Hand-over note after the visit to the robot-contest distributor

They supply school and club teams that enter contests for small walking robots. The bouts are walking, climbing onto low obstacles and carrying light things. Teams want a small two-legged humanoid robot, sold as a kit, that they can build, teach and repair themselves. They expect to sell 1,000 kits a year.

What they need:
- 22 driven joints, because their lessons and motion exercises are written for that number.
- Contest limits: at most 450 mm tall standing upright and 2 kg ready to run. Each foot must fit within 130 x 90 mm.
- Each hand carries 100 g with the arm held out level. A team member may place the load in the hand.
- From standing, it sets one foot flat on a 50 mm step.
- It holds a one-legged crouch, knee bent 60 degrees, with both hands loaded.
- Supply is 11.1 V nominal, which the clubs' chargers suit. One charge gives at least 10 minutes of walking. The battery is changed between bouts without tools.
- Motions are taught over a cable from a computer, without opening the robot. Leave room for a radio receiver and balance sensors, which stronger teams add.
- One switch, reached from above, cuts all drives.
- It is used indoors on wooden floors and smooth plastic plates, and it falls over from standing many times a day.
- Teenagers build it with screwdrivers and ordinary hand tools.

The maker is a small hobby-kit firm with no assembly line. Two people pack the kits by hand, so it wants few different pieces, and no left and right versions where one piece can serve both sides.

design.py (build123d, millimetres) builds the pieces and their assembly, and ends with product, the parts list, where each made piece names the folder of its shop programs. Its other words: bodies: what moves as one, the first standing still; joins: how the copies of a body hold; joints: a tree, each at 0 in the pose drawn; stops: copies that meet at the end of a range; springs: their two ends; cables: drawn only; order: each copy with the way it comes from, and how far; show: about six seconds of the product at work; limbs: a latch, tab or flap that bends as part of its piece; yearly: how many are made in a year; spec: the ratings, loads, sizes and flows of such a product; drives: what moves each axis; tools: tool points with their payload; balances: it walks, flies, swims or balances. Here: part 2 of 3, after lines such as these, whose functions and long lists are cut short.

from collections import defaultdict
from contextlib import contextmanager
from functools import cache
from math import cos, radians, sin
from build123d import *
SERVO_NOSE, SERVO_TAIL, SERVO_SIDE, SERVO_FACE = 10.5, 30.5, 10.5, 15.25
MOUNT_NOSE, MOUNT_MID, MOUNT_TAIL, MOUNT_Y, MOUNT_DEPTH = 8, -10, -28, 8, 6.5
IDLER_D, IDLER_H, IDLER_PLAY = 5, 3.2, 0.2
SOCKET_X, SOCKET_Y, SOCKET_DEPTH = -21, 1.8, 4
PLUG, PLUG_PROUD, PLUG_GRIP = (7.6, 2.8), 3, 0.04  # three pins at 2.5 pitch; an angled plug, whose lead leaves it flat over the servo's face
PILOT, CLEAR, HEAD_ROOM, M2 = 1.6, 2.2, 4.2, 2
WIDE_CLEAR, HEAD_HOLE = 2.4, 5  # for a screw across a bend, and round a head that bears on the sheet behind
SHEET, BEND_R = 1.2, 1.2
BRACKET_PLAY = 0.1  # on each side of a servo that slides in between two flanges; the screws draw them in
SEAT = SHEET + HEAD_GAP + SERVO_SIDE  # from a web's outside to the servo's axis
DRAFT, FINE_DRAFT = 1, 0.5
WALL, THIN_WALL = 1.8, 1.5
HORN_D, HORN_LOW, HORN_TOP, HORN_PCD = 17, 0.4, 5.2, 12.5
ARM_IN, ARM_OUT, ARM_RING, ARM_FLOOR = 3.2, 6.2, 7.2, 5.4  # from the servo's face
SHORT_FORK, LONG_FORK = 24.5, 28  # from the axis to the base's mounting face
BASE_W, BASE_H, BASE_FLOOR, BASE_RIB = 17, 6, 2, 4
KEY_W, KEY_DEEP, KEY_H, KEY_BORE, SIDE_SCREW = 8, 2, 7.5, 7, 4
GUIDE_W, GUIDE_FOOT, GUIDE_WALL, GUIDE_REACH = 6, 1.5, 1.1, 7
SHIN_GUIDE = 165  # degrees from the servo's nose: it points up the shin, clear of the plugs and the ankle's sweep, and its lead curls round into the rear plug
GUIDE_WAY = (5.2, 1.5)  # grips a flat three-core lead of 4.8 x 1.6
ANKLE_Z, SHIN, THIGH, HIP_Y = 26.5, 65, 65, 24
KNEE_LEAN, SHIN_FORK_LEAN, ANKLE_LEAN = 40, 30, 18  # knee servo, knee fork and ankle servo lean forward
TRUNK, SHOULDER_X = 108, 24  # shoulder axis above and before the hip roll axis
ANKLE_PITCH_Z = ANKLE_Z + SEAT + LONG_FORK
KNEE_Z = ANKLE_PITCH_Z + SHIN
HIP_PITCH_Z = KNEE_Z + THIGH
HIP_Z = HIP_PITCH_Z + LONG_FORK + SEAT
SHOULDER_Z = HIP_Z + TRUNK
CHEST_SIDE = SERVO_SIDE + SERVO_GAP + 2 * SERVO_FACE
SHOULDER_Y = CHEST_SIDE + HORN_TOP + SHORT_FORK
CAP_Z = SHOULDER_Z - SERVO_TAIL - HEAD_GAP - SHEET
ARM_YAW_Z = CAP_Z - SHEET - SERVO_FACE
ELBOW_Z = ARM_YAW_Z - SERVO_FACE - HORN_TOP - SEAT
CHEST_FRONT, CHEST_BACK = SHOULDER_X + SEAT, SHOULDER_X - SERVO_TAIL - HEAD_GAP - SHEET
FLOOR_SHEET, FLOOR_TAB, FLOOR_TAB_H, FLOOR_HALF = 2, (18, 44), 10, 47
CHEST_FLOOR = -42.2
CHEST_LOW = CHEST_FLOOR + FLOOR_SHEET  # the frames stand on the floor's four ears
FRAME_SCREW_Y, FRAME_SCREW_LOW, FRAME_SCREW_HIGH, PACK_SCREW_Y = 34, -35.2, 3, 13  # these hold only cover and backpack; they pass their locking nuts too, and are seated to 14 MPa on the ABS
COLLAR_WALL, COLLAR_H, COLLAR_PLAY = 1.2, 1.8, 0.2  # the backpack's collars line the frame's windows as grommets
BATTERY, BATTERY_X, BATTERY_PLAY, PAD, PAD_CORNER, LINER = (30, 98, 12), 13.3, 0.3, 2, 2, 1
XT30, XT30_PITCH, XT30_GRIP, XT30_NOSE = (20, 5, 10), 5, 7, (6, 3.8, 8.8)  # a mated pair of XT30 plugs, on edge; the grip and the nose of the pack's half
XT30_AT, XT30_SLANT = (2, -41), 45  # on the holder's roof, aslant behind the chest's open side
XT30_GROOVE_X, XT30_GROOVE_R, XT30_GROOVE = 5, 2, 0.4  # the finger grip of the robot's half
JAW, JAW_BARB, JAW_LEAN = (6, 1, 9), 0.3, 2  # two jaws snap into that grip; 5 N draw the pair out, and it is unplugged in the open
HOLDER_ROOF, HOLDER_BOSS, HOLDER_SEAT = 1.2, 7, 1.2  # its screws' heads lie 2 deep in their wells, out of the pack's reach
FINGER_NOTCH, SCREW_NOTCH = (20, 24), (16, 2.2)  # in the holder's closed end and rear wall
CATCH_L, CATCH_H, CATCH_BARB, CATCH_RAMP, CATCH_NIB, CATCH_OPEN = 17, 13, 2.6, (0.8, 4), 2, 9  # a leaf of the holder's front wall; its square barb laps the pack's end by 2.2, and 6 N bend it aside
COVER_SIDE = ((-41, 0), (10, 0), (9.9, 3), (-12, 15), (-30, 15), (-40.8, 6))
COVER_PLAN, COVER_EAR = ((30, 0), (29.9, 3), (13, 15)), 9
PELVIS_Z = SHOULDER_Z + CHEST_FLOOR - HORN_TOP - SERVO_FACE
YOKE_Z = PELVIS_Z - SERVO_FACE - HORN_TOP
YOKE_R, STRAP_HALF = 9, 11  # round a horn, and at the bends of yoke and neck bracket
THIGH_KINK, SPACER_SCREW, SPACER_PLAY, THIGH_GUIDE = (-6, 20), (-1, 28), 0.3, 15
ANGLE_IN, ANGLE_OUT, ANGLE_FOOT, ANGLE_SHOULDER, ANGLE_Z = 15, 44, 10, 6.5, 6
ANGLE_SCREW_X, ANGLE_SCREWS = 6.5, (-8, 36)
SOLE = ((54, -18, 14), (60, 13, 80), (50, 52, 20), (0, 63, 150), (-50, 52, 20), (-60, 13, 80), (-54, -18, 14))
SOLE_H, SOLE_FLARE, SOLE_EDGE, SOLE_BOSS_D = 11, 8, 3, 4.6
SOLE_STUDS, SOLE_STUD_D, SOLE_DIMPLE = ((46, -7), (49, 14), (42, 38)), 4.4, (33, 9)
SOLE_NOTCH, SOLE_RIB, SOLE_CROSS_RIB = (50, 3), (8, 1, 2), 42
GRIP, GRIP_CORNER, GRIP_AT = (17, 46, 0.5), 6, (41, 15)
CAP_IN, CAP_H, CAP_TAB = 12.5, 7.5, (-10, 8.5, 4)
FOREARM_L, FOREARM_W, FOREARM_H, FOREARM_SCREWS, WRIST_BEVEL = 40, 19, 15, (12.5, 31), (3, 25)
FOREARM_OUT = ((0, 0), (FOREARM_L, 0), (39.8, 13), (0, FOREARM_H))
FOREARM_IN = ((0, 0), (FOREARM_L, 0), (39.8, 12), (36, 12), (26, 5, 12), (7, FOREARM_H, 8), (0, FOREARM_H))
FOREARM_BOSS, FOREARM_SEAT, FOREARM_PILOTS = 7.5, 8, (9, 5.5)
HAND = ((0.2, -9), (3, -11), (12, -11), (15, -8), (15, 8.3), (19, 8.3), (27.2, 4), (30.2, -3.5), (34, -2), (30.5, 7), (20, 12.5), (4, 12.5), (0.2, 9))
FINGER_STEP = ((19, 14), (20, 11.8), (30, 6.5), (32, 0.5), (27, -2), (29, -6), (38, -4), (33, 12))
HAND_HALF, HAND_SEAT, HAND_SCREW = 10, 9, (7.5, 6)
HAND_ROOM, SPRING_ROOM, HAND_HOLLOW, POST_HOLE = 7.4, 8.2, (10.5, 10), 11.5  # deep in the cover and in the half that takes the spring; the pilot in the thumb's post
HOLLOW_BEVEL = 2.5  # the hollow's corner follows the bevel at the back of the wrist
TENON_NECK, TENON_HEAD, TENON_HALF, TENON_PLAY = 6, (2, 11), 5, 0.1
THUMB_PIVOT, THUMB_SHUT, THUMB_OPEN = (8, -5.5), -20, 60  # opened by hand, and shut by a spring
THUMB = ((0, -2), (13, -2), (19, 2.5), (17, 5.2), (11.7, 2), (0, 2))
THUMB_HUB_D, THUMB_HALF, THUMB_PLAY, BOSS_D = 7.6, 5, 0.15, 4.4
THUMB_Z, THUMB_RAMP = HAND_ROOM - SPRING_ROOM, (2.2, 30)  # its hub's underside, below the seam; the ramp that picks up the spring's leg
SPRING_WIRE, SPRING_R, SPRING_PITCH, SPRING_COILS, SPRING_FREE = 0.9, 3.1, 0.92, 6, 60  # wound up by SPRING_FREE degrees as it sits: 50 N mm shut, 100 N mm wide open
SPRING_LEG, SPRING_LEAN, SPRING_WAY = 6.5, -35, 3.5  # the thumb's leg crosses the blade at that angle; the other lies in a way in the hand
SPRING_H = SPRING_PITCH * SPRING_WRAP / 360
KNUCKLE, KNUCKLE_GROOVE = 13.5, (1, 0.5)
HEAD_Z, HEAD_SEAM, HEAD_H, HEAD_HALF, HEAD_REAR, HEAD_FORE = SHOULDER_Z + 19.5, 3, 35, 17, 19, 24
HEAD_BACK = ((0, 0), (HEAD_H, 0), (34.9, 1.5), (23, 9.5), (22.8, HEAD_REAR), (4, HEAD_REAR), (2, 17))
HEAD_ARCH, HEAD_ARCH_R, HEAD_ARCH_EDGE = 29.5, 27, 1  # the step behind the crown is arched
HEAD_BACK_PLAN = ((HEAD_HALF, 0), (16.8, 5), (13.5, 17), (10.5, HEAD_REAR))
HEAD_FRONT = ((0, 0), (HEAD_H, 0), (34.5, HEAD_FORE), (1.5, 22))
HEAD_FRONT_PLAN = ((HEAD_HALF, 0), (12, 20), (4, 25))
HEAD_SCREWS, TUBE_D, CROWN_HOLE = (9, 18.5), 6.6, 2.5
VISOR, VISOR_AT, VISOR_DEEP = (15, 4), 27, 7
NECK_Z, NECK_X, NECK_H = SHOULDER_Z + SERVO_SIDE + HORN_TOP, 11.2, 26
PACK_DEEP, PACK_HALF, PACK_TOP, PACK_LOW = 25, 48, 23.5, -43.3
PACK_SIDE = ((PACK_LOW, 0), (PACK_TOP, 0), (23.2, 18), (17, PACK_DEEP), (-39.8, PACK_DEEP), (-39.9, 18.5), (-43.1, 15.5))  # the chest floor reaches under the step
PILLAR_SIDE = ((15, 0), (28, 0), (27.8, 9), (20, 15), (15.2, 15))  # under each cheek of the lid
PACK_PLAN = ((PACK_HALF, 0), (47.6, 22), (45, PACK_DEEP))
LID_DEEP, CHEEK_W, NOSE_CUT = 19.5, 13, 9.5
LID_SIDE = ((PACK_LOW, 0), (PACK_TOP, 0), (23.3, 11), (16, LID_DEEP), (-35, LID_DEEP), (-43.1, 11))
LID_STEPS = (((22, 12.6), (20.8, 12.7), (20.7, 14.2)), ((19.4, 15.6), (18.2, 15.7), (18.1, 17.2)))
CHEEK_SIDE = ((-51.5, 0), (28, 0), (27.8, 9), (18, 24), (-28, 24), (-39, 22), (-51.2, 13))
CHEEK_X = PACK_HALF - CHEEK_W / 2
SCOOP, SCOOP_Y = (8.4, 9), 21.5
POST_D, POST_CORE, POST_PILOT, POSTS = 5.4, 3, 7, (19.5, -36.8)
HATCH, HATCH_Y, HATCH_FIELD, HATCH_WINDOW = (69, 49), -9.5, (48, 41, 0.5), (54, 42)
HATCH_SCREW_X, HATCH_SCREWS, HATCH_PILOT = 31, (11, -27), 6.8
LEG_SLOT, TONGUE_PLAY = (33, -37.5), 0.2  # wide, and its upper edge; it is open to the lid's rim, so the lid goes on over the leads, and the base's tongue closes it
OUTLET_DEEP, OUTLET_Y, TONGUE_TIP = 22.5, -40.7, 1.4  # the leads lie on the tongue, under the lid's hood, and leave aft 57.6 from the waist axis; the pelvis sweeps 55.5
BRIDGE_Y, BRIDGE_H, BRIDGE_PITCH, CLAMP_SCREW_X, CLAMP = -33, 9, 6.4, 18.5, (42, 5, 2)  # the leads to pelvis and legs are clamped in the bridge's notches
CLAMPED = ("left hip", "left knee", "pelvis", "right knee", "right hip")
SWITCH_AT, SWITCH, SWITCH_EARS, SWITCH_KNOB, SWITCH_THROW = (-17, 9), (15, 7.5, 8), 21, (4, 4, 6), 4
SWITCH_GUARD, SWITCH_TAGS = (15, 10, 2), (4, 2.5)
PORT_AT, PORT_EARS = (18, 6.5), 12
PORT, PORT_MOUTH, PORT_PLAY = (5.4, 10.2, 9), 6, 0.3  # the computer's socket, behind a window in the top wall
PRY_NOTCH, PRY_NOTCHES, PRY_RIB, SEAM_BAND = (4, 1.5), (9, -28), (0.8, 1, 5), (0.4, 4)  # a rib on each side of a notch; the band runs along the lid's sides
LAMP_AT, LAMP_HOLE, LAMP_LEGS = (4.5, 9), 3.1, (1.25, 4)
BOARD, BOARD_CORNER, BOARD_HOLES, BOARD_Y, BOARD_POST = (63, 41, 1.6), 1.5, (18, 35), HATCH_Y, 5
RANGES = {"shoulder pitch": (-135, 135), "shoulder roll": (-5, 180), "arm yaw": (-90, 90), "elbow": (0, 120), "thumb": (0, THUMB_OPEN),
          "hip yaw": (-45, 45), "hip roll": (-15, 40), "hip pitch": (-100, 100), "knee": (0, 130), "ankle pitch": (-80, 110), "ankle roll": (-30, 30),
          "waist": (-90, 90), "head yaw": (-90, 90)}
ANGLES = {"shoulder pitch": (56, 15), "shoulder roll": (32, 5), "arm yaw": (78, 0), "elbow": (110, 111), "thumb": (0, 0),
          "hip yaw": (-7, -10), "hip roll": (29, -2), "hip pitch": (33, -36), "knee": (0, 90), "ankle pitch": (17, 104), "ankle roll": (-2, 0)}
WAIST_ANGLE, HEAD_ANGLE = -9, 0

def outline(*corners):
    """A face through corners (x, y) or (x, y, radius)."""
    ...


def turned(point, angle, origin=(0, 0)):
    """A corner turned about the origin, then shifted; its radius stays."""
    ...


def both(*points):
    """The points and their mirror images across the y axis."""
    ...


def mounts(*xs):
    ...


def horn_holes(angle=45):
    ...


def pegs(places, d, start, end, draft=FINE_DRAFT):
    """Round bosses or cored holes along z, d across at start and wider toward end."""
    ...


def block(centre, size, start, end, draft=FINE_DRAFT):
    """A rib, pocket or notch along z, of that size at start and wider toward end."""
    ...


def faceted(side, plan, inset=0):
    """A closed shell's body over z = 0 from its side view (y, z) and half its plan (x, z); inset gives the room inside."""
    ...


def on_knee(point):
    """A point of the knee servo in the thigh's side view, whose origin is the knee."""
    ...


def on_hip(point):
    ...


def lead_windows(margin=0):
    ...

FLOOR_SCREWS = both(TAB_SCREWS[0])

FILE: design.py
def pad_corners():
    """The notch clears the waist horn's screws."""
    x, y, notch = BATTERY[0] / 2, FLOOR_HALF, YOKE_R - BATTERY_X
    return [(*corner, PAD_CORNER) for corner in ((-x, -y), (x, -y), (x, y), (-x, y), (-x, YOKE_R), (notch, YOKE_R), (notch, -YOKE_R), (-x, -YOKE_R))]


def make_battery_pad():
    with BuildPart() as pad:
        with BuildSketch():
            add(outline(*pad_corners()))
        extrude(amount=PAD)
    return pad.part


def make_battery_liner():
    """Covers the pad and the screw heads in its notch; the pack slides on it."""
    with BuildPart() as liner:
        with BuildSketch():
            RectangleRounded(BATTERY[0], 2 * FLOOR_HALF, PAD_CORNER)
        extrude(amount=LINER)
    return liner.part


def make_lead_clamp():
    with BuildPart() as clamp:
        with BuildSketch():
            SlotOverall(*CLAMP[:2])
            with Locations(*both((CLAMP_SCREW_X, 0))):
                Circle(CLEAR / 2, mode=Mode.SUBTRACT)
        extrude(amount=CLAMP[2])
    return clamp.part


def make_grip_pad():
    with BuildPart() as pad:
        with BuildSketch():
            RectangleRounded(*GRIP[:2], GRIP_CORNER)
        extrude(amount=GRIP[2])
    return pad.part


# ---------------------------------------------------------------- shells: each is open at z = 0, but the thigh spacer at both its faces

def spacer_outline():
    side, end = -SERVO_SIDE - SPACER_PLAY, -SERVO_TAIL - SPACER_PLAY
    return outline(on_hip((end, SERVO_SIDE)), (THIGH_KINK[0] + 0.3, THIGH_KINK[1] - 2), on_knee((-10, side)), on_knee((-28, side)), on_hip((end, 1 - SERVO_SIDE)))


def make_thigh_spacer():
    """Fills the thigh between its two servos."""
    with BuildPart() as spacer:
        with BuildSketch():
            add(spacer_outline())
        extrude(amount=SERVO_FACE, taper=FINE_DRAFT)
        with BuildSketch(Plane((0, 0, SERVO_FACE), (1, 0, 0), (0, 0, -1))):
            add(mirror(spacer_outline(), Plane.XZ, mode=Mode.PRIVATE))
            offset(amount=-THIN_WALL, kind=Kind.INTERSECTION)
        extrude(amount=SERVO_FACE - THIN_WALL / 2, taper=FINE_DRAFT, mode=Mode.SUBTRACT)
        add(pegs([SPACER_SCREW], BASE_RIB, SERVO_FACE, 0))
        add(pegs([SPACER_SCREW], PILOT - 0.1, SERVO_FACE - 9, SERVO_FACE), mode=Mode.SUBTRACT)
        mirror(about=Plane.XY)
    return spacer.part


def sole_body(inset=0):
    with BuildPart() as body:
        with BuildSketch():
            add(outline(*SOLE))
            if inset:
                offset(amount=-inset)
        extrude(amount=SOLE_H - inset)
        draft(body.faces().filter_by(Axis.Z, reverse=True), Plane.XY, SOLE_FLARE)
        fillet(body.edges().group_by(Axis.Z)[-1], SOLE_EDGE - inset)
    return body.part


SOLE_SCREWS = both(*[(SERVO_FACE + HORN_TOP + ANGLE_SCREW_X, y) for y in ANGLE_SCREWS])
SOLE_SEAT = SOLE_H + GRIP[2] - ANGLE_Z


def sole_notch():
    """The rim is lower along the foot's inner side."""
    return block((0, SOLE[0][1]), (SOLE_NOTCH[0], 4 * WALL), SOLE_NOTCH[1], -1, 10)


def make_sole():
    """z points down from the rim, y to the foot's outer side."""
    floor, (reach, rib, high) = SOLE_H - WALL, SOLE_RIB
    with BuildPart() as ribs:  # from each stud to the rim
        add([block(at, (2 * reach, rib), floor - high, floor + 0.5, DRAFT) for at in both(*[(x + reach, y) for x, y in SOLE_STUDS])])
        add(sole_body(WALL / 2), mode=Mode.INTERSECT)
    with BuildPart() as sole:
        add(sole_body())
        add(sole_body(WALL), mode=Mode.SUBTRACT)
        for x in (SOLE_SCREWS[0][0], SOLE_SCREWS[1][0]):  # rails under the foot angles
            add(block((x, sum(ANGLE_SCREWS) / 2), (1.2, ANGLE_SCREWS[1] - ANGLE_SCREWS[0]), SOLE_SEAT, floor + 0.5, DRAFT))
        add(block((0, SOLE_CROSS_RIB), (2 * SOLE_SCREWS[0][0], rib), floor - high, floor + 0.5, DRAFT))
        add(pegs(SOLE_SCREWS, SOLE_BOSS_D, SOLE_SEAT, floor + 0.5, DRAFT))
        with Locations(*SOLE_SCREWS):
            Hole(PILOT / 2)
        add(pegs(both(*SOLE_STUDS), SOLE_STUD_D, floor - 3, floor + 0.5, DRAFT))
        add(ribs.part)
        add(sole_notch(), mode=Mode.SUBTRACT)
        add(pegs(both(*SOLE_STUDS), PILOT, floor, floor - 4, 0), mode=Mode.SUBTRACT)
        add(pegs([(0, SOLE_DIMPLE[0])], SOLE_DIMPLE[1] - 2, floor - 0.6, floor + 0.2, 60))
    return sole.part


def forearm_body(side, inset=0):
    """x runs from the fork to the wrist."""
    below, half = -3 * WALL, FOREARM_W / 2 - inset
    with BuildPart() as body:
        with BuildSketch(Plane.XZ):
            add(outline((0, below), (FOREARM_L, below), *side[1:-1], (0.15 if inset else 0, FOREARM_H)))
            if inset:
                offset(amount=-inset, kind=Kind.INTERSECTION)
        extrude(amount=FOREARM_W, both=True)
        add(block((FOREARM_L / 2, 0), (2 * FOREARM_L, 2 * half - 0.7), 20, 0, DRAFT), mode=Mode.INTERSECT)
        if not inset:
            chamfer([e for e in body.edges() if e.bounding_box().min.Z > 1 and e.bounding_box().size.X > 1], 0.8)
        for way in (1, -1):  # bevels at the wrist
            corner = Pos(FOREARM_L - WRIST_BEVEL[0], way * FOREARM_W / 2) * Rot(0, 0, -way * WRIST_BEVEL[1])
            add(corner * block((0, way * (FOREARM_W / 2 - inset)), (FOREARM_W, FOREARM_W), 0, FOREARM_H, DRAFT), mode=Mode.SUBTRACT)
    return body.part


def wrist_slot():
    return block((FOREARM_L - 0.5, 0), (3, 2 * (TENON_HALF + TENON_PLAY)), TENON_NECK / 2 + TENON_PLAY, -1)


def forearm_shell(outer):
    side, hole = FOREARM_OUT if outer else FOREARM_IN, horn_holes()[0][0]
    screws = [(x, 0) for x in FOREARM_SCREWS]
    with BuildPart() as inside:
        for way in (1, -1):
            add(block((FOREARM_BOSS / 2 + 0.25, way * hole), (FOREARM_BOSS, 3.6), THIN_WALL, FOREARM_H + 1))
        add(pegs(screws, TUBE_D if outer else BOSS_D, 0, FOREARM_H + 1))
        add(forearm_body(side, THIN_WALL / 2), mode=Mode.INTERSECT)
    with BuildPart() as shell:
        add(forearm_body(side))
        add(forearm_body(side, THIN_WALL), mode=Mode.SUBTRACT)
        add(inside.part)
        if outer:
            add(pegs(screws, HEAD_ROOM, FOREARM_SEAT, FOREARM_H + 1), mode=Mode.SUBTRACT)
        for at, deep in zip(screws, FOREARM_PILOTS):
            add(pegs([at], CLEAR, FOREARM_SEAT + 1, -1) if outer else pegs([at], PILOT - 0.1, deep, -1), mode=Mode.SUBTRACT)
        add(wrist_slot(), mode=Mode.SUBTRACT)
        with Locations(*[Plane((0, way * hole, hole), (0, 1, 0), (-1, 0, 0)) for way in (1, -1)]):
            Hole(PILOT / 2, FOREARM_BOSS - 1)
    return shell.part


def make_outer_forearm_shell():
    return forearm_shell(True)


def make_inner_forearm_shell():
    return forearm_shell(False)


def hand_rooms(deep):
    """The thumb's sweep, whose two straight sides are its stops, the way of the spring's leg, and the hollow round the screw boss."""
    half, far, shut, wide = THUMB[-1][1] + 0.02, 12, THUMB_SHUT, THUMB_SHUT - THUMB_OPEN
    with BuildPart() as sweep:
        with BuildSketch():
            with Locations(THUMB_PIVOT):
                Circle(THUMB_HUB_D / 2 + 0.4)
            add(outline(*[turned(p, a, THUMB_PIVOT) for p, a in (((0, half), shut), ((far, half), shut), ((far, -half), wide), ((0, -half), wide))]))
        extrude(amount=deep, taper=FINE_DRAFT)
    way = block((THUMB_PIVOT[0] + SPRING_R + SPRING_WIRE / 2 - SPRING_WAY / 2, THUMB_PIVOT[1] + SPRING_LEG / 2 + 0.5), (SPRING_WAY, SPRING_LEG), deep, 0)
    with BuildPart() as hollow:
        add(block((HAND_SCREW[0], HAND_SCREW[1] - 0.5), HAND_HOLLOW, deep, 0))
        chamfer(hollow.edges().sort_by_distance((*HAND[-1], deep / 2)).filter_by(Plane.XY, reverse=True)[0], HOLLOW_BEVEL)
    return [sweep.part, way, hollow.part]


def hand_half(way):
    """x runs to the fingertips, y to the back of the hand. way = 1 is the cover, with the screw heads.
    The other half has the whole post and holds the wound spring by itself: one leg lies in the way, and the other on the corner of the shut stop until the thumb picks it up."""
    screws, neck, deep = [THUMB_PIVOT, HAND_SCREW], -THIN_WALL - TENON_PLAY, HAND_ROOM if way > 0 else SPRING_ROOM
    with BuildPart() as hand:
        with BuildSketch():
            add(outline(*HAND))
        extrude(amount=HAND_HALF, taper=DRAFT)
        chamfer(hand.edges().group_by(Axis.Z)[-1], 0.7)
        with BuildSketch(Plane.XY.offset(HAND_HALF / 2)):  # the outer finger stands back
            add(outline(*FINGER_STEP))
        extrude(amount=HAND_HALF, taper=-DRAFT, mode=Mode.SUBTRACT)
        add(block((KNUCKLE, 0), (KNUCKLE_GROOVE[0], 4 * HAND_HALF), HAND_HALF - KNUCKLE_GROOVE[1], HAND_HALF + 1, 20), mode=Mode.SUBTRACT)
        with BuildSketch():  # the groove runs on across the back of the hand
            with Locations((KNUCKLE, HAND[-2][1])):
                Rectangle(KNUCKLE_GROOVE[0], 2 * KNUCKLE_GROOVE[1])
        extrude(amount=HAND_HALF, taper=-DRAFT, mode=Mode.SUBTRACT)
        add(block((-1, 0), (3, TENON_NECK - 0.1), TENON_NECK - 1, 0))
        add(block((neck - TENON_HEAD[0] / 2, 0), (TENON_HEAD[0] - 0.1, TENON_HEAD[1]), TENON_HALF, 0))
        add(hand_rooms(deep), mode=Mode.SUBTRACT)
        add(pegs([HAND_SCREW], BOSS_D - 0.1, 0, deep + 0.5))
        if way > 0:
            add(pegs(screws, CLEAR, HAND_HALF, -1), mode=Mode.SUBTRACT)
            add(pegs(screws, HEAD_ROOM, HAND_SEAT, HAND_HALF + 1), mode=Mode.SUBTRACT)
        else:
            add(pegs([THUMB_PIVOT], BOSS_D - 0.1, -HAND_ROOM, deep + 0.5))
            chamfer(hand.edges().group_by(Axis.Z)[0], 0.3)
            add(pegs([THUMB_PIVOT], PILOT - 0.1, POST_HOLE - HAND_ROOM, -HAND_ROOM - 1), mode=Mode.SUBTRACT)
            add(pegs([HAND_SCREW], PILOT - 0.1, HAND_HALF - WALL, -1), mode=Mode.SUBTRACT)
            mirror(about=Plane.XY, mode=Mode.REPLACE)
    return hand.part


def make_hand_half():
    return hand_half(-1)


def make_hand_cover_half():
    return hand_half(1)


def make_thumb():
    """Under z = 0 the blade stands back from the spring, whose leg bears on the slanted face; the ramp winds that leg the last 6 degrees as the thumb is pushed down its post."""
    bears, low, top = SPRING_R + SPRING_WIRE / 2, -THUMB_HALF - THUMB_Z, HAND_ROOM - THUMB_Z
    with BuildPart() as thumb:
        for reach in (THUMB_HALF - THUMB_Z, low):
            with BuildSketch():
                add(outline(*THUMB))
            extrude(amount=reach, taper=FINE_DRAFT)
        chamfer(thumb.edges().group_by(Axis.Z)[-1], 0.4)  # leads the cover on
        for start, angle in ((0, FINE_DRAFT), (low + THUMB_RAMP[0], THUMB_RAMP[1])):
            add(Rot(0, 0, SPRING_LEAN) * block((0, -bears), (4 * SPRING_LEG, 4 * bears), start, low - 1, angle), mode=Mode.SUBTRACT)
        add(pegs([(0, 0)], 2 * bears + 2, 0, low - 1), mode=Mode.SUBTRACT)
        add(pegs([(0, 0)], THUMB_HUB_D - 0.1, top, 0))
        chamfer(thumb.edges().group_by(Axis.Z)[-1], 0.3)
        add(pegs([(0, 0)], BOSS_D + THUMB_PLAY, top, -1), mode=Mode.SUBTRACT)
    return thumb.part


def spring_tips():
    """The tips of the hand's leg and the thumb's leg."""
    return (SPRING_R, SPRING_LEG, 0), (*turned((SPRING_LEG, SPRING_R), THUMB_SHUT + SPRING_LEAN), SPRING_H)


def make_thumb_spring():
    """A torsion spring round the thumb's post, wound tighter as the thumb opens; its coils are drawn as a ring."""
    with BuildPart() as spring:
        with BuildSketch(Plane.XZ):
            with Locations((SPRING_R, SPRING_H / 2)):
                SlotCenterToCenter(SPRING_H + 0.04, SPRING_WIRE + 0.04, rotation=90)
        revolve(axis=Axis.Z)
        for tip, heading in zip(spring_tips(), (90, THUMB_SHUT + SPRING_LEAN)):
            with BuildSketch(Plane(tip, z_dir=(*turned((1, 0), heading), 0))):
                Circle(SPRING_WIRE / 2)
            extrude(amount=-SPRING_LEG)
    return spring.part


HEAD_TUBES = [(0, z) for z in HEAD_SCREWS]
NECK_SEAT = NECK_X - HEAD_SEAM


def crown_hole():
    """Half of it lies in each shell."""
    with BuildPart() as hole:
        with BuildSketch(Plane.XZ.offset(-HEAD_H - 1)):
            Circle(CROWN_HOLE / 2)
        extrude(amount=6)
    return hole.part


def head_back_body(inset=0):
    """The helmet's rear half, with the arch on its step."""
    r, rear, edge = HEAD_ARCH_R - inset, HEAD_REAR - inset, HEAD_ARCH_EDGE * (inset == 0)
    with BuildPart() as arch:
        with BuildSketch(Plane.XZ):
            add(outline((0, 0), (r + HEAD_REAR * sin(radians(DRAFT)), 0), (r, rear - edge), *[(r - edge, rear)] * (edge > 0), (0, rear)))
        revolve(axis=Axis.Z)
    with BuildPart() as body:
        add(faceted(((0, 0), (HEAD_H, 0), (HEAD_H, HEAD_REAR), *HEAD_BACK[-2:]), HEAD_BACK_PLAN, inset))
        add(Pos(0, HEAD_ARCH - HEAD_ARCH_R) * arch.part, mode=Mode.INTERSECT)
        add(faceted(HEAD_BACK, HEAD_BACK_PLAN, inset))
    return body.part


def make_head_back():
    """Its two tubes reach forward to the neck bracket."""
    tip = SHEET - NECK_SEAT
    with BuildPart() as shell:
        add(head_back_body())
        add(head_back_body(THIN_WALL), mode=Mode.SUBTRACT)
        add(pegs(HEAD_TUBES, TUBE_D, tip, HEAD_REAR - 0.5))
        add(pegs(HEAD_TUBES, HEAD_ROOM, tip + WALL, HEAD_REAR + 1), mode=Mode.SUBTRACT)
        with Locations(*HEAD_TUBES):
            Hole(CLEAR / 2)
        add(crown_hole(), mode=Mode.SUBTRACT)
    return shell.part


def neck_slot():
    return block((0, 0), (2 * STRAP_HALF + 0.4, 5), NECK_SEAT + 0.2, -1, DRAFT)


def make_head_front():
    with BuildPart() as bosses:
        add(pegs(HEAD_TUBES, BOSS_D - 0.3, NECK_SEAT, HEAD_FORE))
        add(faceted(HEAD_FRONT, HEAD_FRONT_PLAN, THIN_WALL / 2), mode=Mode.INTERSECT)
    with BuildPart() as shell:
        add(faceted(HEAD_FRONT, HEAD_FRONT_PLAN))
        add(faceted(HEAD_FRONT, HEAD_FRONT_PLAN, THIN_WALL), mode=Mode.SUBTRACT)
        add(bosses.part)
        add(pegs(HEAD_TUBES, PILOT - 0.2, HEAD_FORE - 3, NECK_SEAT - 1), mode=Mode.SUBTRACT)
        add(neck_slot(), mode=Mode.SUBTRACT)
        add(crown_hole(), mode=Mode.SUBTRACT)
        add(block((0, VISOR_AT), VISOR, HEAD_FORE - VISOR_DEEP, HEAD_FORE + 2, 0), mode=Mode.SUBTRACT)
    return shell.part


COVER_SCREWS = both((FRAME_SCREW_Y, FRAME_SCREW_LOW), (FRAME_SCREW_Y, FRAME_SCREW_HIGH))


def make_chest_cover():
    with BuildPart() as cover:
        with BuildSketch():
            with Locations((0, FRAME_SCREW_LOW), (0, FRAME_SCREW_HIGH)):
                SlotCenterToCenter(2 * FRAME_SCREW_Y, COVER_EAR)
            with Locations(*COVER_SCREWS):
                Circle(CLEAR / 2, mode=Mode.SUBTRACT)
        extrude(amount=WALL)
        add(faceted(COVER_SIDE, COVER_PLAN))
        add(faceted(COVER_SIDE, COVER_PLAN, WALL), mode=Mode.SUBTRACT)
    return cover.part


BATTERY_LOW = CHEST_FLOOR + FLOOR_SHEET + PAD + LINER
HOLDER_LOW, HOLDER_HALF = CHEST_LOW + 0.2, CHEST_SIDE + SHEET
HOLDER_IN = BATTERY_LOW + BATTERY[2] + BATTERY_PLAY - HOLDER_LOW
HOLDER_TOP = SERVO_SIDE - 2 * SERVO_FACE - HOLDER_LOW
HOLDER_SCREWS = mounts(SHOULDER_X + MOUNT_MID - BATTERY_X)
HOLDER_H = HOLDER_IN + HOLDER_ROOF
HOLDER_END = HOLDER_HALF - THIN_WALL - 0.2  # the inside of its closed end
BATTERY_Y = HOLDER_END - BATTERY_PLAY - BATTERY[1] / 2
CATCH_X, CATCH_Y = BATTERY[0] / 2 + BATTERY_PLAY + 0.1, BATTERY_Y - BATTERY[1] / 2 - BATTERY_PLAY
CATCH_ROOT, CATCH_END = CATCH_Y + CATCH_L, CATCH_Y - sum(CATCH_RAMP) - CATCH_NIB
XT30_SEAT = Pos(*XT30_AT, HOLDER_H) * Rot(0, 0, XT30_SLANT)


def jaw_gap():
    """Between the jaws and down through the roof; a round barb runs down each side."""
    low, r = -HOLDER_ROOF - 1, XT30_GROOVE_R - 0.2
    barbs = [(XT30_GROOVE_X, way * (XT30[1] / 2 + r - JAW_BARB)) for way in (1, -1)]
    with BuildPart() as gap:
        add(block((XT30_GROOVE_X, 0), (JAW[0] + 1, XT30[1]), JAW[2], low, JAW_LEAN))
        add(pegs(barbs, 2 * r, JAW[2], low, -JAW_LEAN), mode=Mode.SUBTRACT)
    return gap.part


def holder_rooms():
    """The pack's channel, open on the right, the notches for a finger and the waist horn's screws, and the gap between the jaws."""
    wide = BATTERY[0] + 2 * BATTERY_PLAY
    return [block((0, HOLDER_END - HOLDER_HALF), (wide - 0.1, 2 * HOLDER_HALF), HOLDER_IN, -1),
            block((0, HOLDER_HALF), (FINGER_NOTCH[0], 2 * FINGER_NOTCH[1]), HOLDER_H + 1, -1),
            block((-wide / 2, 0), (4 * THIN_WALL, SCREW_NOTCH[0]), SCREW_NOTCH[1], -1, 3 * DRAFT),
            XT30_SEAT * jaw_gap()]


def catch_room():
    """Frees the catch from the roof."""
    return block((CATCH_X + CATCH_BARB, CATCH_ROOT - CATCH_L), (4 * CATCH_BARB + 1, 2 * CATCH_L), 0, HOLDER_TOP, 3 * DRAFT)


def make_battery_holder():
    """A smooth roof and walls round the soft pack, between it and all sheet edges and bosses. It hangs on the neck servo's back, and its ends lie between the frames' flanges.
    The pack snaps in past the catch. With the catch's nib pressed forward, against the frame's flange, a finger in the notch on the left pushes the pack out on the right."""
    barb, outside = CATCH_X - CATCH_BARB, CATCH_X + THIN_WALL - 0.02
    with BuildPart() as holder:
        add(block((0, 0), (BATTERY[0] + 2 * (BATTERY_PLAY + THIN_WALL) - 0.1, 2 * HOLDER_HALF - 0.4), HOLDER_H, 0))
        add(XT30_SEAT * block((XT30_GROOVE_X, 0), (JAW[0], XT30[1] + 2 * JAW[1]), JAW[2], 0, JAW_LEAN))
        add([*holder_rooms(), catch_room()], mode=Mode.SUBTRACT)
        with BuildSketch():
            add(outline((outside, CATCH_ROOT + 2), (CATCH_X, CATCH_ROOT + 2), (CATCH_X, CATCH_Y), (barb, CATCH_Y), (barb, CATCH_Y - CATCH_RAMP[0]), (CATCH_X, CATCH_END + CATCH_NIB), (CATCH_X, CATCH_END), (outside, CATCH_END)))
        extrude(amount=CATCH_H, taper=FINE_DRAFT)
        add(pegs(HOLDER_SCREWS, HOLDER_BOSS, HOLDER_TOP, HOLDER_H))
        add(pegs(HOLDER_SCREWS, HEAD_ROOM, HOLDER_TOP - HOLDER_SEAT, 0), mode=Mode.SUBTRACT)
        with Locations(*HOLDER_SCREWS):
            Hole(CLEAR / 2)
    return holder.part


PACK_FLOOR = PACK_DEEP - WALL
CLAMP_SCREWS = both((CLAMP_SCREW_X, BRIDGE_Y))
CLAMP_WAYS = {name: (k - len(CLAMPED) // 2) * BRIDGE_PITCH for k, name in enumerate(CLAMPED)}
PACK_POSTS = both(*[(CHEEK_X, y) for y in POSTS])
PACK_SCREWS = both((FRAME_SCREW_Y, FRAME_SCREW_LOW), (PACK_SCREW_Y, FRAME_SCREW_HIGH))
BOARD_POSTS = both(*[(BOARD_HOLES[0] / 2, BOARD_Y + way * BOARD_HOLES[1] / 2) for way in (1, -1)])


def pack_roof(x, depth):
    """A place on the inside of the backpack's top wall, which leans by its draft; z points out."""
    (y0, z0), (y1, z1) = PACK_SIDE[1:3]
    out = Vector(0, z1 - z0, y0 - y1).normalized()
    return Plane(Vector(x, y0 + (y1 - y0) * depth / z1, depth) - out * WALL, (1, 0, 0), out)


def pack_wall(start, end, across, depth, way):
    """A place on the inside of the backpack's wall that runs from start to end of its outline, on the side that way names; z points in, y to the chest."""
    (a0, z0), (a1, z1), way = start, end, Vector(*way, 0)
    deeper = (way * (abs(a1) - abs(a0)) + Vector(0, 0, z1 - z0)).normalized()
    sideways = Vector(0, 0, 1).cross(way)
    inward = deeper.cross(sideways)
    return Plane(way * abs(a0) + deeper * depth + Vector(abs(way.Y), abs(way.X), 0) * across + inward * WALL, -sideways, inward)


def pack_body(inset=0):
    """The tray and the pillars at its upper corners."""
    with BuildPart() as body:
        add(faceted(PACK_SIDE, PACK_PLAN, inset))
        with Locations(*both((CHEEK_X - 0.2, 0))):
            add(faceted(PILLAR_SIDE, ((CHEEK_W / 2 - 0.3, 0), (CHEEK_W / 2 - 0.7, PACK_DEEP)), inset))
    return body.part


def pillar_cores():
    return [block(at, (CHEEK_W - 2 * WALL - 1, 2.4), PILLAR_SIDE[2][1] - 1, -1) for at in both((CHEEK_X - 0.2, PACK_TOP + 1.5))]


def pry_ribs():
    """On the side walls, across the seam."""
    proud, wide, deep = PRY_RIB
    places = both(*[(PACK_HALF, y + way * (PRY_NOTCH[0] / 2 + wide)) for y in PRY_NOTCHES for way in (1, -1)])
    return [block(at, (2 * proud, wide), deep, 0, DRAFT) for at in places]

def make_backpack_base():
    """z points from the seam to the chest."""
    with BuildPart() as posts:
        add(pegs(PACK_POSTS, POST_D, 0, PACK_DEEP))
        for x, y in PACK_POSTS[:2]:
            add(block((x, y + 1.8), (POST_D - 0.4, 3.6), 0, PACK_DEEP))
        add(pegs(BOARD_POSTS, BOSS_D, PACK_FLOOR - BOARD_POST, PACK_DEEP))
        add(pack_body(WALL / 2), mode=Mode.INTERSECT)
    with BuildPart() as tongue:  # its end is rounded for the leads
        add(block((0, PACK_LOW + WALL / 2), (LEG_SLOT[0] - 2 * TONGUE_PLAY - 0.4, TONGUE_TIP), -OUTLET_DEEP, 0))
        fillet(tongue.edges().group_by(Axis.Z)[0].filter_by(Axis.X), 0.6)
    with BuildPart() as base:
        add([pack_body(), *pry_ribs()])
        add(faceted(PACK_SIDE, PACK_PLAN, WALL), mode=Mode.SUBTRACT)
        add(pillar_cores(), mode=Mode.SUBTRACT)
        add(posts.part)
        add(tongue.part)
        add(block((0, BRIDGE_Y), (2 * CLAMP_SCREW_X, THIN_WALL), -BRIDGE_H, PACK_FLOOR))
        add(pegs(CLAMP_SCREWS, BOSS_D, -BRIDGE_H, PACK_FLOOR))
        add([block((x, BRIDGE_Y), (GUIDE_WAY[0] - 0.2, 2 * THIN_WALL), GUIDE_WAY[1] - BRIDGE_H, -BRIDGE_H - 1, 3 * DRAFT) for x in CLAMP_WAYS.values()], mode=Mode.SUBTRACT)
        add(pegs(CLAMP_SCREWS, PILOT - 0.1, POST_PILOT - BRIDGE_H, -BRIDGE_H - 1), mode=Mode.SUBTRACT)
        add(pegs(PACK_POSTS, PILOT, POST_PILOT, -1, 0), mode=Mode.SUBTRACT)
        add(pegs(PACK_POSTS, POST_CORE, POST_PILOT + THIN_WALL, PACK_DEEP + 1), mode=Mode.SUBTRACT)
        add(pegs(BOARD_POSTS, PILOT, PACK_FLOOR + 0.3, PACK_FLOOR - BOARD_POST - 1, 0), mode=Mode.SUBTRACT)
        with BuildSketch(Plane.XY.offset(PACK_DEEP)):
            add(lead_windows(COLLAR_WALL))
        extrude(amount=COLLAR_H)
        with BuildSketch(Plane.XY.offset(PACK_FLOOR)):
            with Locations(*PACK_SCREWS):
                Circle(CLEAR / 2)
            with Locations(*FLOOR_SCREWS):
                Circle(HEAD_HOLE / 2)
            add(lead_windows())
        extrude(amount=WALL + COLLAR_H, mode=Mode.SUBTRACT)
        chamfer(base.edges().group_by(Axis.Z)[-1], 0.3)
        roof = pack_roof(*SWITCH_AT)
        with BuildSketch(roof.offset(WALL)):  # guard round the switch
            RectangleRounded(*SWITCH_GUARD[:2], 1.5)
        extrude(amount=SWITCH_GUARD[2], taper=10)
        with BuildSketch(roof.offset(WALL)):
            Rectangle(SWITCH_GUARD[0] - 4, SWITCH_GUARD[1] - 4)
        extrude(amount=SWITCH_GUARD[2], taper=-3, mode=Mode.SUBTRACT)
        x, depth = SWITCH_AT
        with BuildSketch(Plane.XZ.offset(WALL + 0.5 - PACK_TOP)):
            with Locations((x, depth)):
                Rectangle(SWITCH_KNOB[0] + SWITCH_THROW + 0.6, SWITCH_KNOB[1] + 0.6)
                with Locations(*both((SWITCH_EARS / 2, 0))):
                    Circle(CLEAR / 2)
            with Locations(LAMP_AT):
                Circle(LAMP_HOLE / 2)
            with Locations(PORT_AT):
                Rectangle(PLUG[1] + 2 * PORT_PLAY, PLUG[0] + 2 * PORT_PLAY)
                with Locations(*both((PORT_EARS / 2, 0))):
                    Circle(CLEAR / 2)
        extrude(amount=-2 * WALL, mode=Mode.SUBTRACT)
    return base.part


def lid_body(inset=0):
    """The middle and the two raised cheeks."""
    cheek = ((CHEEK_W / 2, 0), (CHEEK_W / 2 - 0.4, 23), (CHEEK_W / 2 - 1.9, 24.5))
    with BuildPart() as body:
        add(faceted(LID_SIDE, ((CHEEK_X + inset, 0), (CHEEK_X + inset, 30)), inset))
        with Locations(*both((CHEEK_X, 0))):
            add(faceted(CHEEK_SIDE, cheek, inset))
    return body.part


def nose_cut():
    return block((0, PACK_LOW - 10), (3 * PACK_HALF, 20), NOSE_CUT, 0, 0)


def leg_slot():
    return block((0, LEG_SLOT[1] - 10), (LEG_SLOT[0] - 0.2, 20), OUTLET_DEEP + 1, -1)


def pry_notches():
    return [block(at, (2 * WALL + 1, PRY_NOTCH[0]), PRY_NOTCH[1], -1, 3 * DRAFT) for at in both(*[(PACK_HALF, y) for y in PRY_NOTCHES])]


HATCH_HOLES = both(*[(HATCH_SCREW_X, y) for y in HATCH_SCREWS])


def make_backpack_lid():
    """z points back from the seam. Its screws sit at the bottom of the scoops and of two wells."""
    deep, hood_low, hood_top = CHEEK_SIDE[3][1], PACK_LOW + 0.5, LEG_SLOT[1] + THIN_WALL
    with BuildPart() as inside:
        for x in (CHEEK_X, -CHEEK_X):
            add(block((x, SCOOP_Y + 1), (SCOOP[0] + 2 * WALL, SCOOP[1] + 2 * WALL + 2), 0, deep))
            add(block((x, PACK_LOW + WALL / 2 + 0.2), (CHEEK_W - 1, WALL - 0.4), 0, deep))
        add(pegs(PACK_POSTS[2:], TUBE_D, 0, deep))
        add(pegs(HATCH_HOLES, BOSS_D, LID_DEEP - HATCH_PILOT - 1.2, LID_DEEP))
        add(lid_body(WALL / 2), mode=Mode.INTERSECT)
    with BuildPart() as lid:
        add([lid_body(), *pry_ribs()])
        add([block(at, (2 * SEAM_BAND[0], PACK_TOP - PACK_LOW - 1), SEAM_BAND[1], 0, DRAFT) for at in both((PACK_HALF, (PACK_TOP + PACK_LOW) / 2))])
        add(block((0, (hood_low + hood_top) / 2), (LEG_SLOT[0] + 2 * THIN_WALL, hood_top - hood_low), OUTLET_DEEP, NOSE_CUT))  # hood over the leads' outlet
        add(lid_body(WALL), mode=Mode.SUBTRACT)
        add(inside.part)
        add([nose_cut(), leg_slot(), *pry_notches()], mode=Mode.SUBTRACT)
        for x in (CHEEK_X, -CHEEK_X):
            add(block((x, SCOOP_Y), SCOOP, WALL, deep + 1), mode=Mode.SUBTRACT)
        add(pegs(PACK_POSTS[2:], HEAD_ROOM, WALL, deep + 1), mode=Mode.SUBTRACT)
        add(pegs(PACK_POSTS, CLEAR, -1, WALL + 1, 0), mode=Mode.SUBTRACT)
        add(pegs(HATCH_HOLES, PILOT, LID_DEEP - HATCH_PILOT, LID_DEEP + 1, 0), mode=Mode.SUBTRACT)
        with BuildSketch(Plane.XY.offset(LID_DEEP)):
            with Locations((0, HATCH_Y)):
                RectangleRounded(*HATCH_WINDOW, 2)
        extrude(amount=-WALL - 0.01, mode=Mode.SUBTRACT)
        with BuildSketch(Plane.YZ):
            add([outline(*corners, (corners[0][0], corners[2][1])) for corners in LID_STEPS])
        extrude(amount=PACK_HALF - CHEEK_W, both=True, mode=Mode.SUBTRACT)
    return lid.part


def make_hatch():
    """A lip underneath finds the lid's window."""
    with BuildPart() as hatch:
        with BuildSketch():
            with Locations((0, HATCH_Y)):
                RectangleRounded(*HATCH, 1.5)
        extrude(amount=WALL, taper=3 * DRAFT)
        chamfer(hatch.edges().group_by(Axis.Z)[-1], 0.6)
        add(block((0, HATCH_Y), HATCH_FIELD[:2], WALL - HATCH_FIELD[2], WALL + 0.5, 30), mode=Mode.SUBTRACT)
        with BuildSketch():
            with Locations((0, HATCH_Y)):
                RectangleRounded(HATCH_WINDOW[0] - 0.4, HATCH_WINDOW[1] - 0.4, 2)
                RectangleRounded(HATCH_WINDOW[0] - 3, HATCH_WINDOW[1] - 3, 0.7, mode=Mode.SUBTRACT)
        extrude(amount=-1.2)
        with Locations(*HATCH_HOLES):
            Hole(CLEAR / 2)
    return hatch.part


def make_controller():
    with BuildPart() as board:
        with BuildSketch():
            RectangleRounded(*BOARD[:2], BOARD_CORNER)
            with GridLocations(*BOARD_HOLES, 2, 2):
                Circle(CLEAR / 2, mode=Mode.SUBTRACT)
        extrude(amount=BOARD[2])
    return board.part


# ---------------------------------------------------------------- axes and pose

SIDES = (("right", -1), ("left", 1))
FORWARD, LEFT, UP = Vector(1, 0, 0), Vector(0, 1, 0), Vector(0, 0, 1)
VOLTS, SERVO_STALL, SERVO_SPEED, STALL_AMPS = 11.1, 1.37, 430, 1.35  # N m, degrees a second without load, and the current with gears of 69%
STALL_SECONDS, LIMIT_AMPS, LIMIT_CELSIUS = 1, STALL_AMPS / 2, 70  # set in every servo with its identity
MAIN_FUSE, CHAIN_FUSE = 15, 5  # amperes: what the XT30 plugs, and a servo lead, carry for good


def frame(origin, x=FORWARD, z=UP, s=1):
    """A place on the upright robot's left side, or with s = -1 its twin on the right."""
    origin, x, z = [Vector(v.X, s * v.Y, v.Z) for v in map(Vector, (origin, x, z))]
    return Location(Plane(origin, x, z))


def along(place, way=UP):
    """One of a place's own directions."""
    return (place * Pos(way)).position - place.position


def lean(angle):
    """Up, leaning forward."""
    return Vector(sin(radians(angle)), 0, cos(radians(angle)))


def hand_frame(s):
    return frame((SHOULDER_X, s * SHOULDER_Y, ELBOW_Z - SHORT_FORK - FOREARM_L), -UP, FORWARD * s)


PACK_X = CHEST_BACK - PACK_DEEP
PACK, LID = frame((PACK_X, 0, SHOULDER_Z), LEFT, FORWARD), frame((PACK_X, 0, SHOULDER_Z), -LEFT, -FORWARD)
SWITCH_PLACE = PACK * Location(pack_roof(*SWITCH_AT))

# name, the body it is on, the body it moves, a point of the upright axis, its direction, range, angle
AXES = [("waist", "pelvis", "trunk", (0, 0, PELVIS_Z), -UP, RANGES["waist"], WAIST_ANGLE),
        ("head yaw", "trunk", "head", (SHOULDER_X, 0, NECK_Z), UP, RANGES["head yaw"], HEAD_ANGLE)]
for k, (side, s) in enumerate(SIDES):
    hip, shoulder = (0, s * HIP_Y), (SHOULDER_X, s * SHOULDER_Y)
    leg = (("hip yaw", "hip yoke", (*hip, YOKE_Z), UP * s), ("hip roll", "hip", (*hip, HIP_Z), FORWARD * s), ("hip pitch", "thigh", (*hip, HIP_PITCH_Z), -LEFT),
           ("knee", "shin", (*hip, KNEE_Z), LEFT), ("ankle pitch", "ankle", (*hip, ANKLE_PITCH_Z), -LEFT), ("ankle roll", "foot", (*hip, ANKLE_Z), FORWARD * s))
    arm = (("shoulder pitch", "shoulder", (*shoulder, SHOULDER_Z), -LEFT), ("shoulder roll", "upper arm", (*shoulder, SHOULDER_Z), FORWARD * s),
           ("arm yaw", "elbow block", (*shoulder, ARM_YAW_Z), UP * -s), ("elbow", "forearm", (*shoulder, ELBOW_Z), -LEFT),
           ("thumb", "thumb", (hand_frame(s) * Pos(THUMB_PIVOT)).position, FORWARD * -s))
    for parent, limb in (("pelvis", leg), ("trunk", arm)):
        for joint, body, point, axis in limb:
            AXES.append((f"{side} {joint}", parent, f"{side} {body}", point, axis, RANGES[joint], ANGLES[joint][k]))
            parent = f"{side} {body}"

POSE = {"pelvis": Location()}
for _, parent, body, point, axis, _, angle in AXES:
    POSE[body] = POSE[parent] * Pos(point) * Location((0, 0, 0), tuple(axis), angle) * Pos(-Vector(point))
POSE["switch"] = POSE["trunk"]
STAND = Pos(0, HIP_Y, 0) * POSE["right foot"].inverse()
POSE = {body: STAND * place for body, place in POSE.items()}


# ---------------------------------------------------------------- copies, in their order of assembly

PLACES, BODIES, SERVOS, JOINS, ORDER = defaultdict(list), {body: [] for body in POSE}, {}, [], []
BENCH, SPLINED, FORK_ARMS, FORK_BASES = [ORDER], [], [], []


def copy(piece, body, place):
    PLACES[piece].append(POSE[body] * place)
    BODIES[body].append(name := f"{piece}-{len(PLACES[piece])}")
    return name


def step(names, body, way=None, travel=0):
    BENCH[-1].append({"put": names, **({"from": tuple(along(POSE[body], way)), "travel": travel} if way else {})})


def put(piece, body, place, way=UP, travel=15):
    """One piece, which comes from its own direction way; the first on a bench has none."""
    step([name := copy(piece, body, place)], body, along(place, way) if BENCH[-1] else None, travel)
    return name


def screws(piece, body, face, points, lift=0):
    step([copy(piece, body, face * Pos(*p, lift)) for p in points], body, along(face), 20)


def with_nuts(piece, body, place, seats, way=None, travel=15):
    """A sheet piece, after its nuts are clinched in; seats are their places on it."""
    with aside(group := f"{piece.lower()} {len(PLACES[piece]) + 1} with nuts"):
        sheet = put(piece, body, place)
        for seat in seats:
            JOINS.append([put("Clinch nut", body, place * seat, travel=5), sheet, "press"])  # it holds by the sheet that flows into its knurl and undercut, not by interference
    bring(group, body, along(place, way or UP), travel)
    return sheet


@contextmanager
def aside(group):
    BENCH.append([])
    yield
    ORDER.append({"group": group, "steps": BENCH.pop()})


def bring(group, body, way, travel):
    step(["@" + group], body, way if BENCH[-1] else None, travel)


def front(servo):
    return servo * Pos(0, 0, SERVO_FACE)


def back(servo):
    return servo * Pos(0, 0, -SERVO_FACE) * Rot(180, 0, 0)


def servo(joint, body, place, driven, spin=0, way=UP, travel=45):
    """The case on one body, the output on the other, its spline turned by spin to suit what sits on it."""
    case, output = copy("Servo case", body, place), copy("Servo output", driven, front(place) * Rot(0, 0, spin))
    step([case, output], body, along(place, way) if BENCH[-1] else None, travel)
    SERVOS[joint] = (case, output, body, place)
    return place


def plugs(joint, *sockets):
    case, _, body, place = SERVOS[joint]
    names = [copy("Lead plug", body, back(place) * Pos(SOCKET_X, way * SOCKET_Y)) for way in sockets]
    step(names, body, along(back(place)), 8)
    JOINS.extend([name, case, "press"] for name in names)  # each is moulded on its lead, holds by friction and pulls out by hand


def case_screws(body, place, points, piece="Tapping screw 2x6", lift=SHEET + BRACKET_PLAY):
    """Through a bracket, into both faces of a servo."""
    screws(piece, body, front(place), points, lift)
    screws(piece, body, back(place), [(x, -y) for x, y in points], lift)


def horn(body, place, spin=0):
    SPLINED.append((put("Horn", body, front(place) * Rot(0, 0, spin)), front(place)))


def horn_screws(body, face, thickness=SHEET):
    screws("Tapping screw 2x6", body, face, horn_holes(), HORN_TOP + thickness)


def centre_screw(body, face, lift=HORN_TOP):
    screws("Centre screw", body, face, [(0, 0)], lift)


def pivot_screw(body, place):
    screws("Pivot screw", body, back(place), [(0, 0)], IDLER_H)


def fork_arm(kind, body, face, toward, way=UP):
    """face: the servo's; toward: from the axis to the fork's base."""
    place = Location(Plane(face.position, toward, along(face)))
    FORK_ARMS.append((arm := put(kind, body, place, way), body))
    if "drive" in kind:
        SPLINED.append((arm, face))
    return place


def arm_screw(body, arm, reach):
    screws("Tapping screw 2x8", body, arm, [(reach - SIDE_SCREW, 0)], ARM_IN + WALL)


def spin_to(place, toward):
    return -along(place, FORWARD).get_signed_angle(toward, along(place) * -1)


def close_fork(size, reach, body, case_body, place, toward):
    """The idler arm, once the servo sits in the drive arm."""
    arm_screw(body, fork_arm(f"{size} idler arm", body, back(place), toward), reach)
    pivot_screw(case_body, place)


def put_base(body, place):
    FORK_BASES.append((put("Fork base", body, place), body))


def fork_base(body, bracket, lengthwise):
    """On the outside of a bracket's web, screwed from within."""
    put_base(body, Location(Plane(bracket.position, lengthwise.cross(along(bracket)), -along(bracket))))
    screws("Tapping screw 2x6", body, bracket, horn_holes(0), SHEET)


def side_bracket(place, toward):
    """The place of a bracket whose web lies beside the servo, toward that side."""
    return Location(Plane(place.position + toward * SEAT, along(place, FORWARD), -toward))


def roll_block(joint, body, driven, piece, place, toward, sockets):
    """A hip or ankle: a flat servo in its bracket, the fork base for the pitch joint, and both horns."""
    bracket = side_bracket(place, toward)
    put(piece, body, bracket)
    fork_base(body, bracket, LEFT)
    servo(joint, body, place, driven, way=LEFT * (-1 if along(place, LEFT).dot(toward) > 0 else 1), travel=25)
    near = MOUNT_Y * round(along(place, LEFT).dot(toward))
    case_screws(body, place, [(MOUNT_NOSE, near), (MOUNT_TAIL, near)])
    plugs(joint, *sockets)
    horn(driven, place)
    put("Free horn", driven, back(place))
    pivot_screw(body, place)


def guide(body, face, point, angle, lift=SHEET):
    place = face * Pos(*point, lift) * Rot(0, 0, angle)
    put("Cable guide", body, place)
    GUIDES[body] = place
    return place


GUIDES = {}


def build_leg(side, s):
    yoke, hip, thigh, shin, ankle, foot = [f"{side} {link}" for link in ("hip yoke", "hip", "thigh", "shin", "ankle", "foot")]
    y, fork = s * HIP_Y, lean(180 - SHIN_FORK_LEAN)
    hip_roll, ankle_roll = [frame((0, HIP_Y, z), -LEFT, FORWARD, s) for z in (HIP_Z, ANKLE_Z)]
    hip_pitch, knee, ankle_pitch = [frame((0, HIP_Y, z), x, -LEFT, s) for z, x in ((HIP_PITCH_Z, UP), (KNEE_Z, -lean(KNEE_LEAN)), (ANKLE_PITCH_Z, -lean(ANKLE_LEAN)))]
    middle, outward = frame((0, y, KNEE_Z), FORWARD, -LEFT), LEFT * s

    with aside(foot):
        roll_block(f"{side} ankle roll", ankle, foot, "Ankle bracket", ankle_roll, UP, [s])
        for way, face in ((1, front(ankle_roll)), (-1, back(ankle_roll))):
            put("Foot angle A" if way * s < 0 else "Foot angle B", foot, frame((way * (SERVO_FACE + HORN_TOP), y, ANGLE_Z), LEFT * -way), LEFT)
            horn_screws(foot, face)
        centre_screw(foot, front(ankle_roll))
        sole = frame((0, y, SOLE_H + GRIP[2]), FORWARD * -s, -UP)
        tray = put("Sole", foot, sole)
        screws("Tapping screw 2x6", foot, sole * Pos(0, 0, SOLE_SEAT) * Rot(0, 180, 0), SOLE_SCREWS, SHEET)
        for point in both(GRIP_AT):
            JOINS.append([put("Grip pad", foot, sole * Pos(*point, SOLE_H)), tray, "glue"])

    with aside(shin):
        bracket = frame(Vector(0, y, KNEE_Z) + fork * LONG_FORK, lean(90 - SHIN_FORK_LEAN), fork)
        put("Shin bracket", shin, bracket)
        fork_base(shin, bracket, LEFT)
        servo(f"{side} ankle pitch", shin, ankle_pitch, ankle, spin_to(ankle_pitch, -UP), FORWARD)
        ahead = (MOUNT_TAIL, -s * MOUNT_Y)
        screws("Tapping screw 2x6", shin, front(ankle_pitch), [*mounts(MOUNT_NOSE), (ahead[0], -ahead[1])], SHEET + BRACKET_PLAY)
        screws("Tapping screw 2x6", shin, back(ankle_pitch), mounts(MOUNT_NOSE), SHEET + BRACKET_PLAY)
        plugs(f"{side} ankle pitch", 1, -1)
        screws("Tapping screw 2x8", shin, guide(shin, back(ankle_pitch), ahead, s * SHIN_GUIDE, SHEET + BRACKET_PLAY), [(0, 0)], GUIDE_FOOT)

    with aside(thigh):
        put("Thigh plate", thigh, Pos(outward * -(SERVO_FACE + SHEET / 2)) * middle * Pos(0, 0, -SHEET / 2))
        inner, outer = [Location(Plane(middle.position + outward * way * SERVO_FACE, FORWARD, outward * way)) for way in (-1, 1)]
        for joint, place, driven, toward in (("hip pitch", hip_pitch, hip, UP), ("knee", knee, shin, fork)):
            servo(f"{side} {joint}", thigh, place, driven, spin_to(place, toward), -UP)
            screws("Tapping screw 2x6", thigh, front(place), mounts(MOUNT_NOSE, MOUNT_TAIL), SHEET)
        put("Thigh spacer", thigh, middle, UP * -s, 35)
        screws("Tapping screw 2x8", thigh, inner, [(SPACER_SCREW[0], s * SPACER_SCREW[1])], SHEET)
        put("Thigh plate", thigh, Pos(outward * (SERVO_FACE + SHEET / 2)) * middle * Pos(0, 0, -SHEET / 2), UP * -s)
        for joint, place, sockets in (("hip pitch", hip_pitch, [-s]), ("knee", knee, (1, -1))):
            screws("Tapping screw 2x6", thigh, back(place), mounts(MOUNT_NOSE, MOUNT_TAIL), SHEET)
            plugs(f"{side} {joint}", *sockets)
        screws("Tapping screw 2x8", thigh, guide(thigh, outer, (SPACER_SCREW[0], -s * SPACER_SCREW[1]), -s * THIGH_GUIDE), [(0, 0)], GUIDE_FOOT)

    with aside(hip):
        roll_block(f"{side} hip roll", hip, yoke, "Side bracket", hip_roll, -UP, (1, -1))

    with aside(f"{side} leg"):
        bring(foot, foot, None, 0)
        for body, link, place, toward in ((ankle, shin, ankle_pitch, -UP), (shin, thigh, knee, fork)):
            arm_screw(body, fork_arm("Long drive arm", body, front(place), toward), LONG_FORK)
            bring(link, link, outward, 70)
            centre_screw(body, front(place), ARM_FLOOR)
            close_fork("Long", LONG_FORK, body, link, place, toward)
        arm = fork_arm("Long drive arm", hip, front(hip_pitch), UP)
        centre_screw(hip, front(hip_pitch), ARM_FLOOR)
        bring(hip, hip, outward, 50)
        arm_screw(hip, arm, LONG_FORK)
        close_fork("Long", LONG_FORK, hip, thigh, hip_pitch, UP)
    return hip_roll


def build_arm(side, s):
    shoulder, upper, elbow, forearm, thumb = [f"{side} {link}" for link in ("shoulder", "upper arm", "elbow block", "forearm", "thumb")]
    x, y = SHOULDER_X, s * SHOULDER_Y
    roll, yaw, bend_servo = frame((x, y, SHOULDER_Z), UP, FORWARD), frame((x, y, ARM_YAW_Z), FORWARD, -UP), frame((x, y, ELBOW_Z), FORWARD, LEFT * -s)

    with aside(f"{side} hand"):
        hand = hand_frame(s)
        half = put("Hand half", forearm, hand)
        spring = put("Thumb spring", forearm, seat := hand * Pos(*THUMB_PIVOT, (THUMB_Z - SPRING_ROOM - SPRING_H) / 2), travel=18)  # gripped by both legs, and wound
        finger = put("Thumb", thumb, hand * Pos(*THUMB_PIVOT, THUMB_Z) * Rot(0, 0, THUMB_SHUT))
        put("Hand cover half", forearm, hand)
        screws("Tapping screw 2x12", forearm, hand, [THUMB_PIVOT], HAND_SEAT)
        screws("Tapping screw 2x16", forearm, hand, [HAND_SCREW], HAND_SEAT)
        THUMBS[side] = (finger, half)
        SPRINGS.append({"copy": spring, **{end: [body, tuple((POSE[body] * seat * Pos(tip)).position)] for end, body, tip in zip(("from", "to"), (forearm, thumb), spring_tips())}})

    with aside(forearm):
        top = (x, y, ELBOW_Z - SHORT_FORK)
        put("Inner forearm shell", forearm, frame(top, -UP, LEFT * -s))
        bring(f"{side} hand", forearm, LEFT * s, 25)
        shell = frame(top, -UP, LEFT * s)
        put("Outer forearm shell", forearm, shell)
        screws("Tapping screw 2x12", forearm, shell, [(u, 0) for u in FOREARM_SCREWS], FOREARM_SEAT)
        put_base(forearm, frame(top))
        screws("Tapping screw 2x8", forearm, frame(top), horn_holes(), BASE_FLOOR)
        arm_screw(forearm, fork_arm("Short drive arm", forearm, front(bend_servo), -UP), SHORT_FORK)

    with aside(f"{side} arm"):
        servo(f"{side} arm yaw", upper, yaw, elbow, 45)
        put("Arm supporter", upper, front(yaw))
        screws("Tapping screw 2x6", upper, front(yaw), mounts(MOUNT_NOSE, MOUNT_TAIL), WALL)
        cap = frame((x, y, CAP_Z), FORWARD, -UP)
        with_nuts("Arm cap", upper, cap, [frame((CAP_TAB[0], CAP_IN, CAP_TAB[1]), FORWARD, -LEFT, way) for _, way in SIDES], -UP)
        screws("Tapping screw 2x6", upper, back(yaw), mounts(MOUNT_TAIL), SHEET)
        put("End bracket", upper, frame((x, y, CAP_Z)))
        screws("Tapping screw 2x8", upper, back(yaw), mounts(MOUNT_NOSE, MOUNT_MID), 2 * SHEET)
        plugs(f"{side} arm yaw", s)
        servo(f"{side} shoulder roll", upper, roll, shoulder, spin_to(roll, LEFT * -s), FORWARD, 15)
        case_screws(upper, roll, mounts(MOUNT_TAIL))
        plugs(f"{side} shoulder roll", 1, -1)
        tab = frame((x + CAP_TAB[0], y + s * CAP_IN, CAP_Z - CAP_TAB[1]), FORWARD, LEFT * s)
        screws("Screw M2x4", upper, guide(upper, tab, (0, 0), 0), [(0, 0)], GUIDE_FOOT)
        horn(elbow, yaw, 45)
        put("Side bracket", elbow, side_bracket(bend_servo, UP))
        horn_screws(elbow, front(yaw) * Rot(0, 0, 45))
        centre_screw(elbow, front(yaw))
        servo(f"{side} elbow", elbow, bend_servo, forearm, spin_to(bend_servo, -UP), LEFT * -s, 25)
        case_screws(elbow, bend_servo, [(MOUNT_NOSE, s * MOUNT_Y), (MOUNT_TAIL, s * MOUNT_Y)])
        plugs(f"{side} elbow", -s)
        bring(forearm, forearm, LEFT * -s, 50)
        centre_screw(forearm, front(bend_servo), ARM_FLOOR)
        close_fork("Short", SHORT_FORK, forearm, elbow, bend_servo, -UP)
    return roll


THUMBS, SPRINGS = {}, []
HIP_ROLL = {side: build_leg(side, s) for side, s in SIDES}
SHOULDER_ROLL = {side: build_arm(side, s) for side, s in SIDES}
WAIST, NECK = frame((0, 0, PELVIS_Z), -FORWARD), frame((SHOULDER_X, 0, SHOULDER_Z + SERVO_SIDE - SERVO_FACE))
HIP_YAW = {side: frame((0, HIP_Y, PELVIS_Z), -LEFT, -UP, s) for side, s in SIDES}
SHOULDER_PITCH = {side: frame((SHOULDER_X, CHEST_SIDE - SERVO_FACE, SHOULDER_Z), FORWARD, LEFT, s) for side, s in SIDES}
FRONT_FRAME, BACK_FRAME = frame((CHEST_FRONT, 0, SHOULDER_Z), -LEFT, -FORWARD), frame((CHEST_BACK, 0, SHOULDER_Z), LEFT, FORWARD)
BATTERY_Z = SHOULDER_Z + BATTERY_LOW
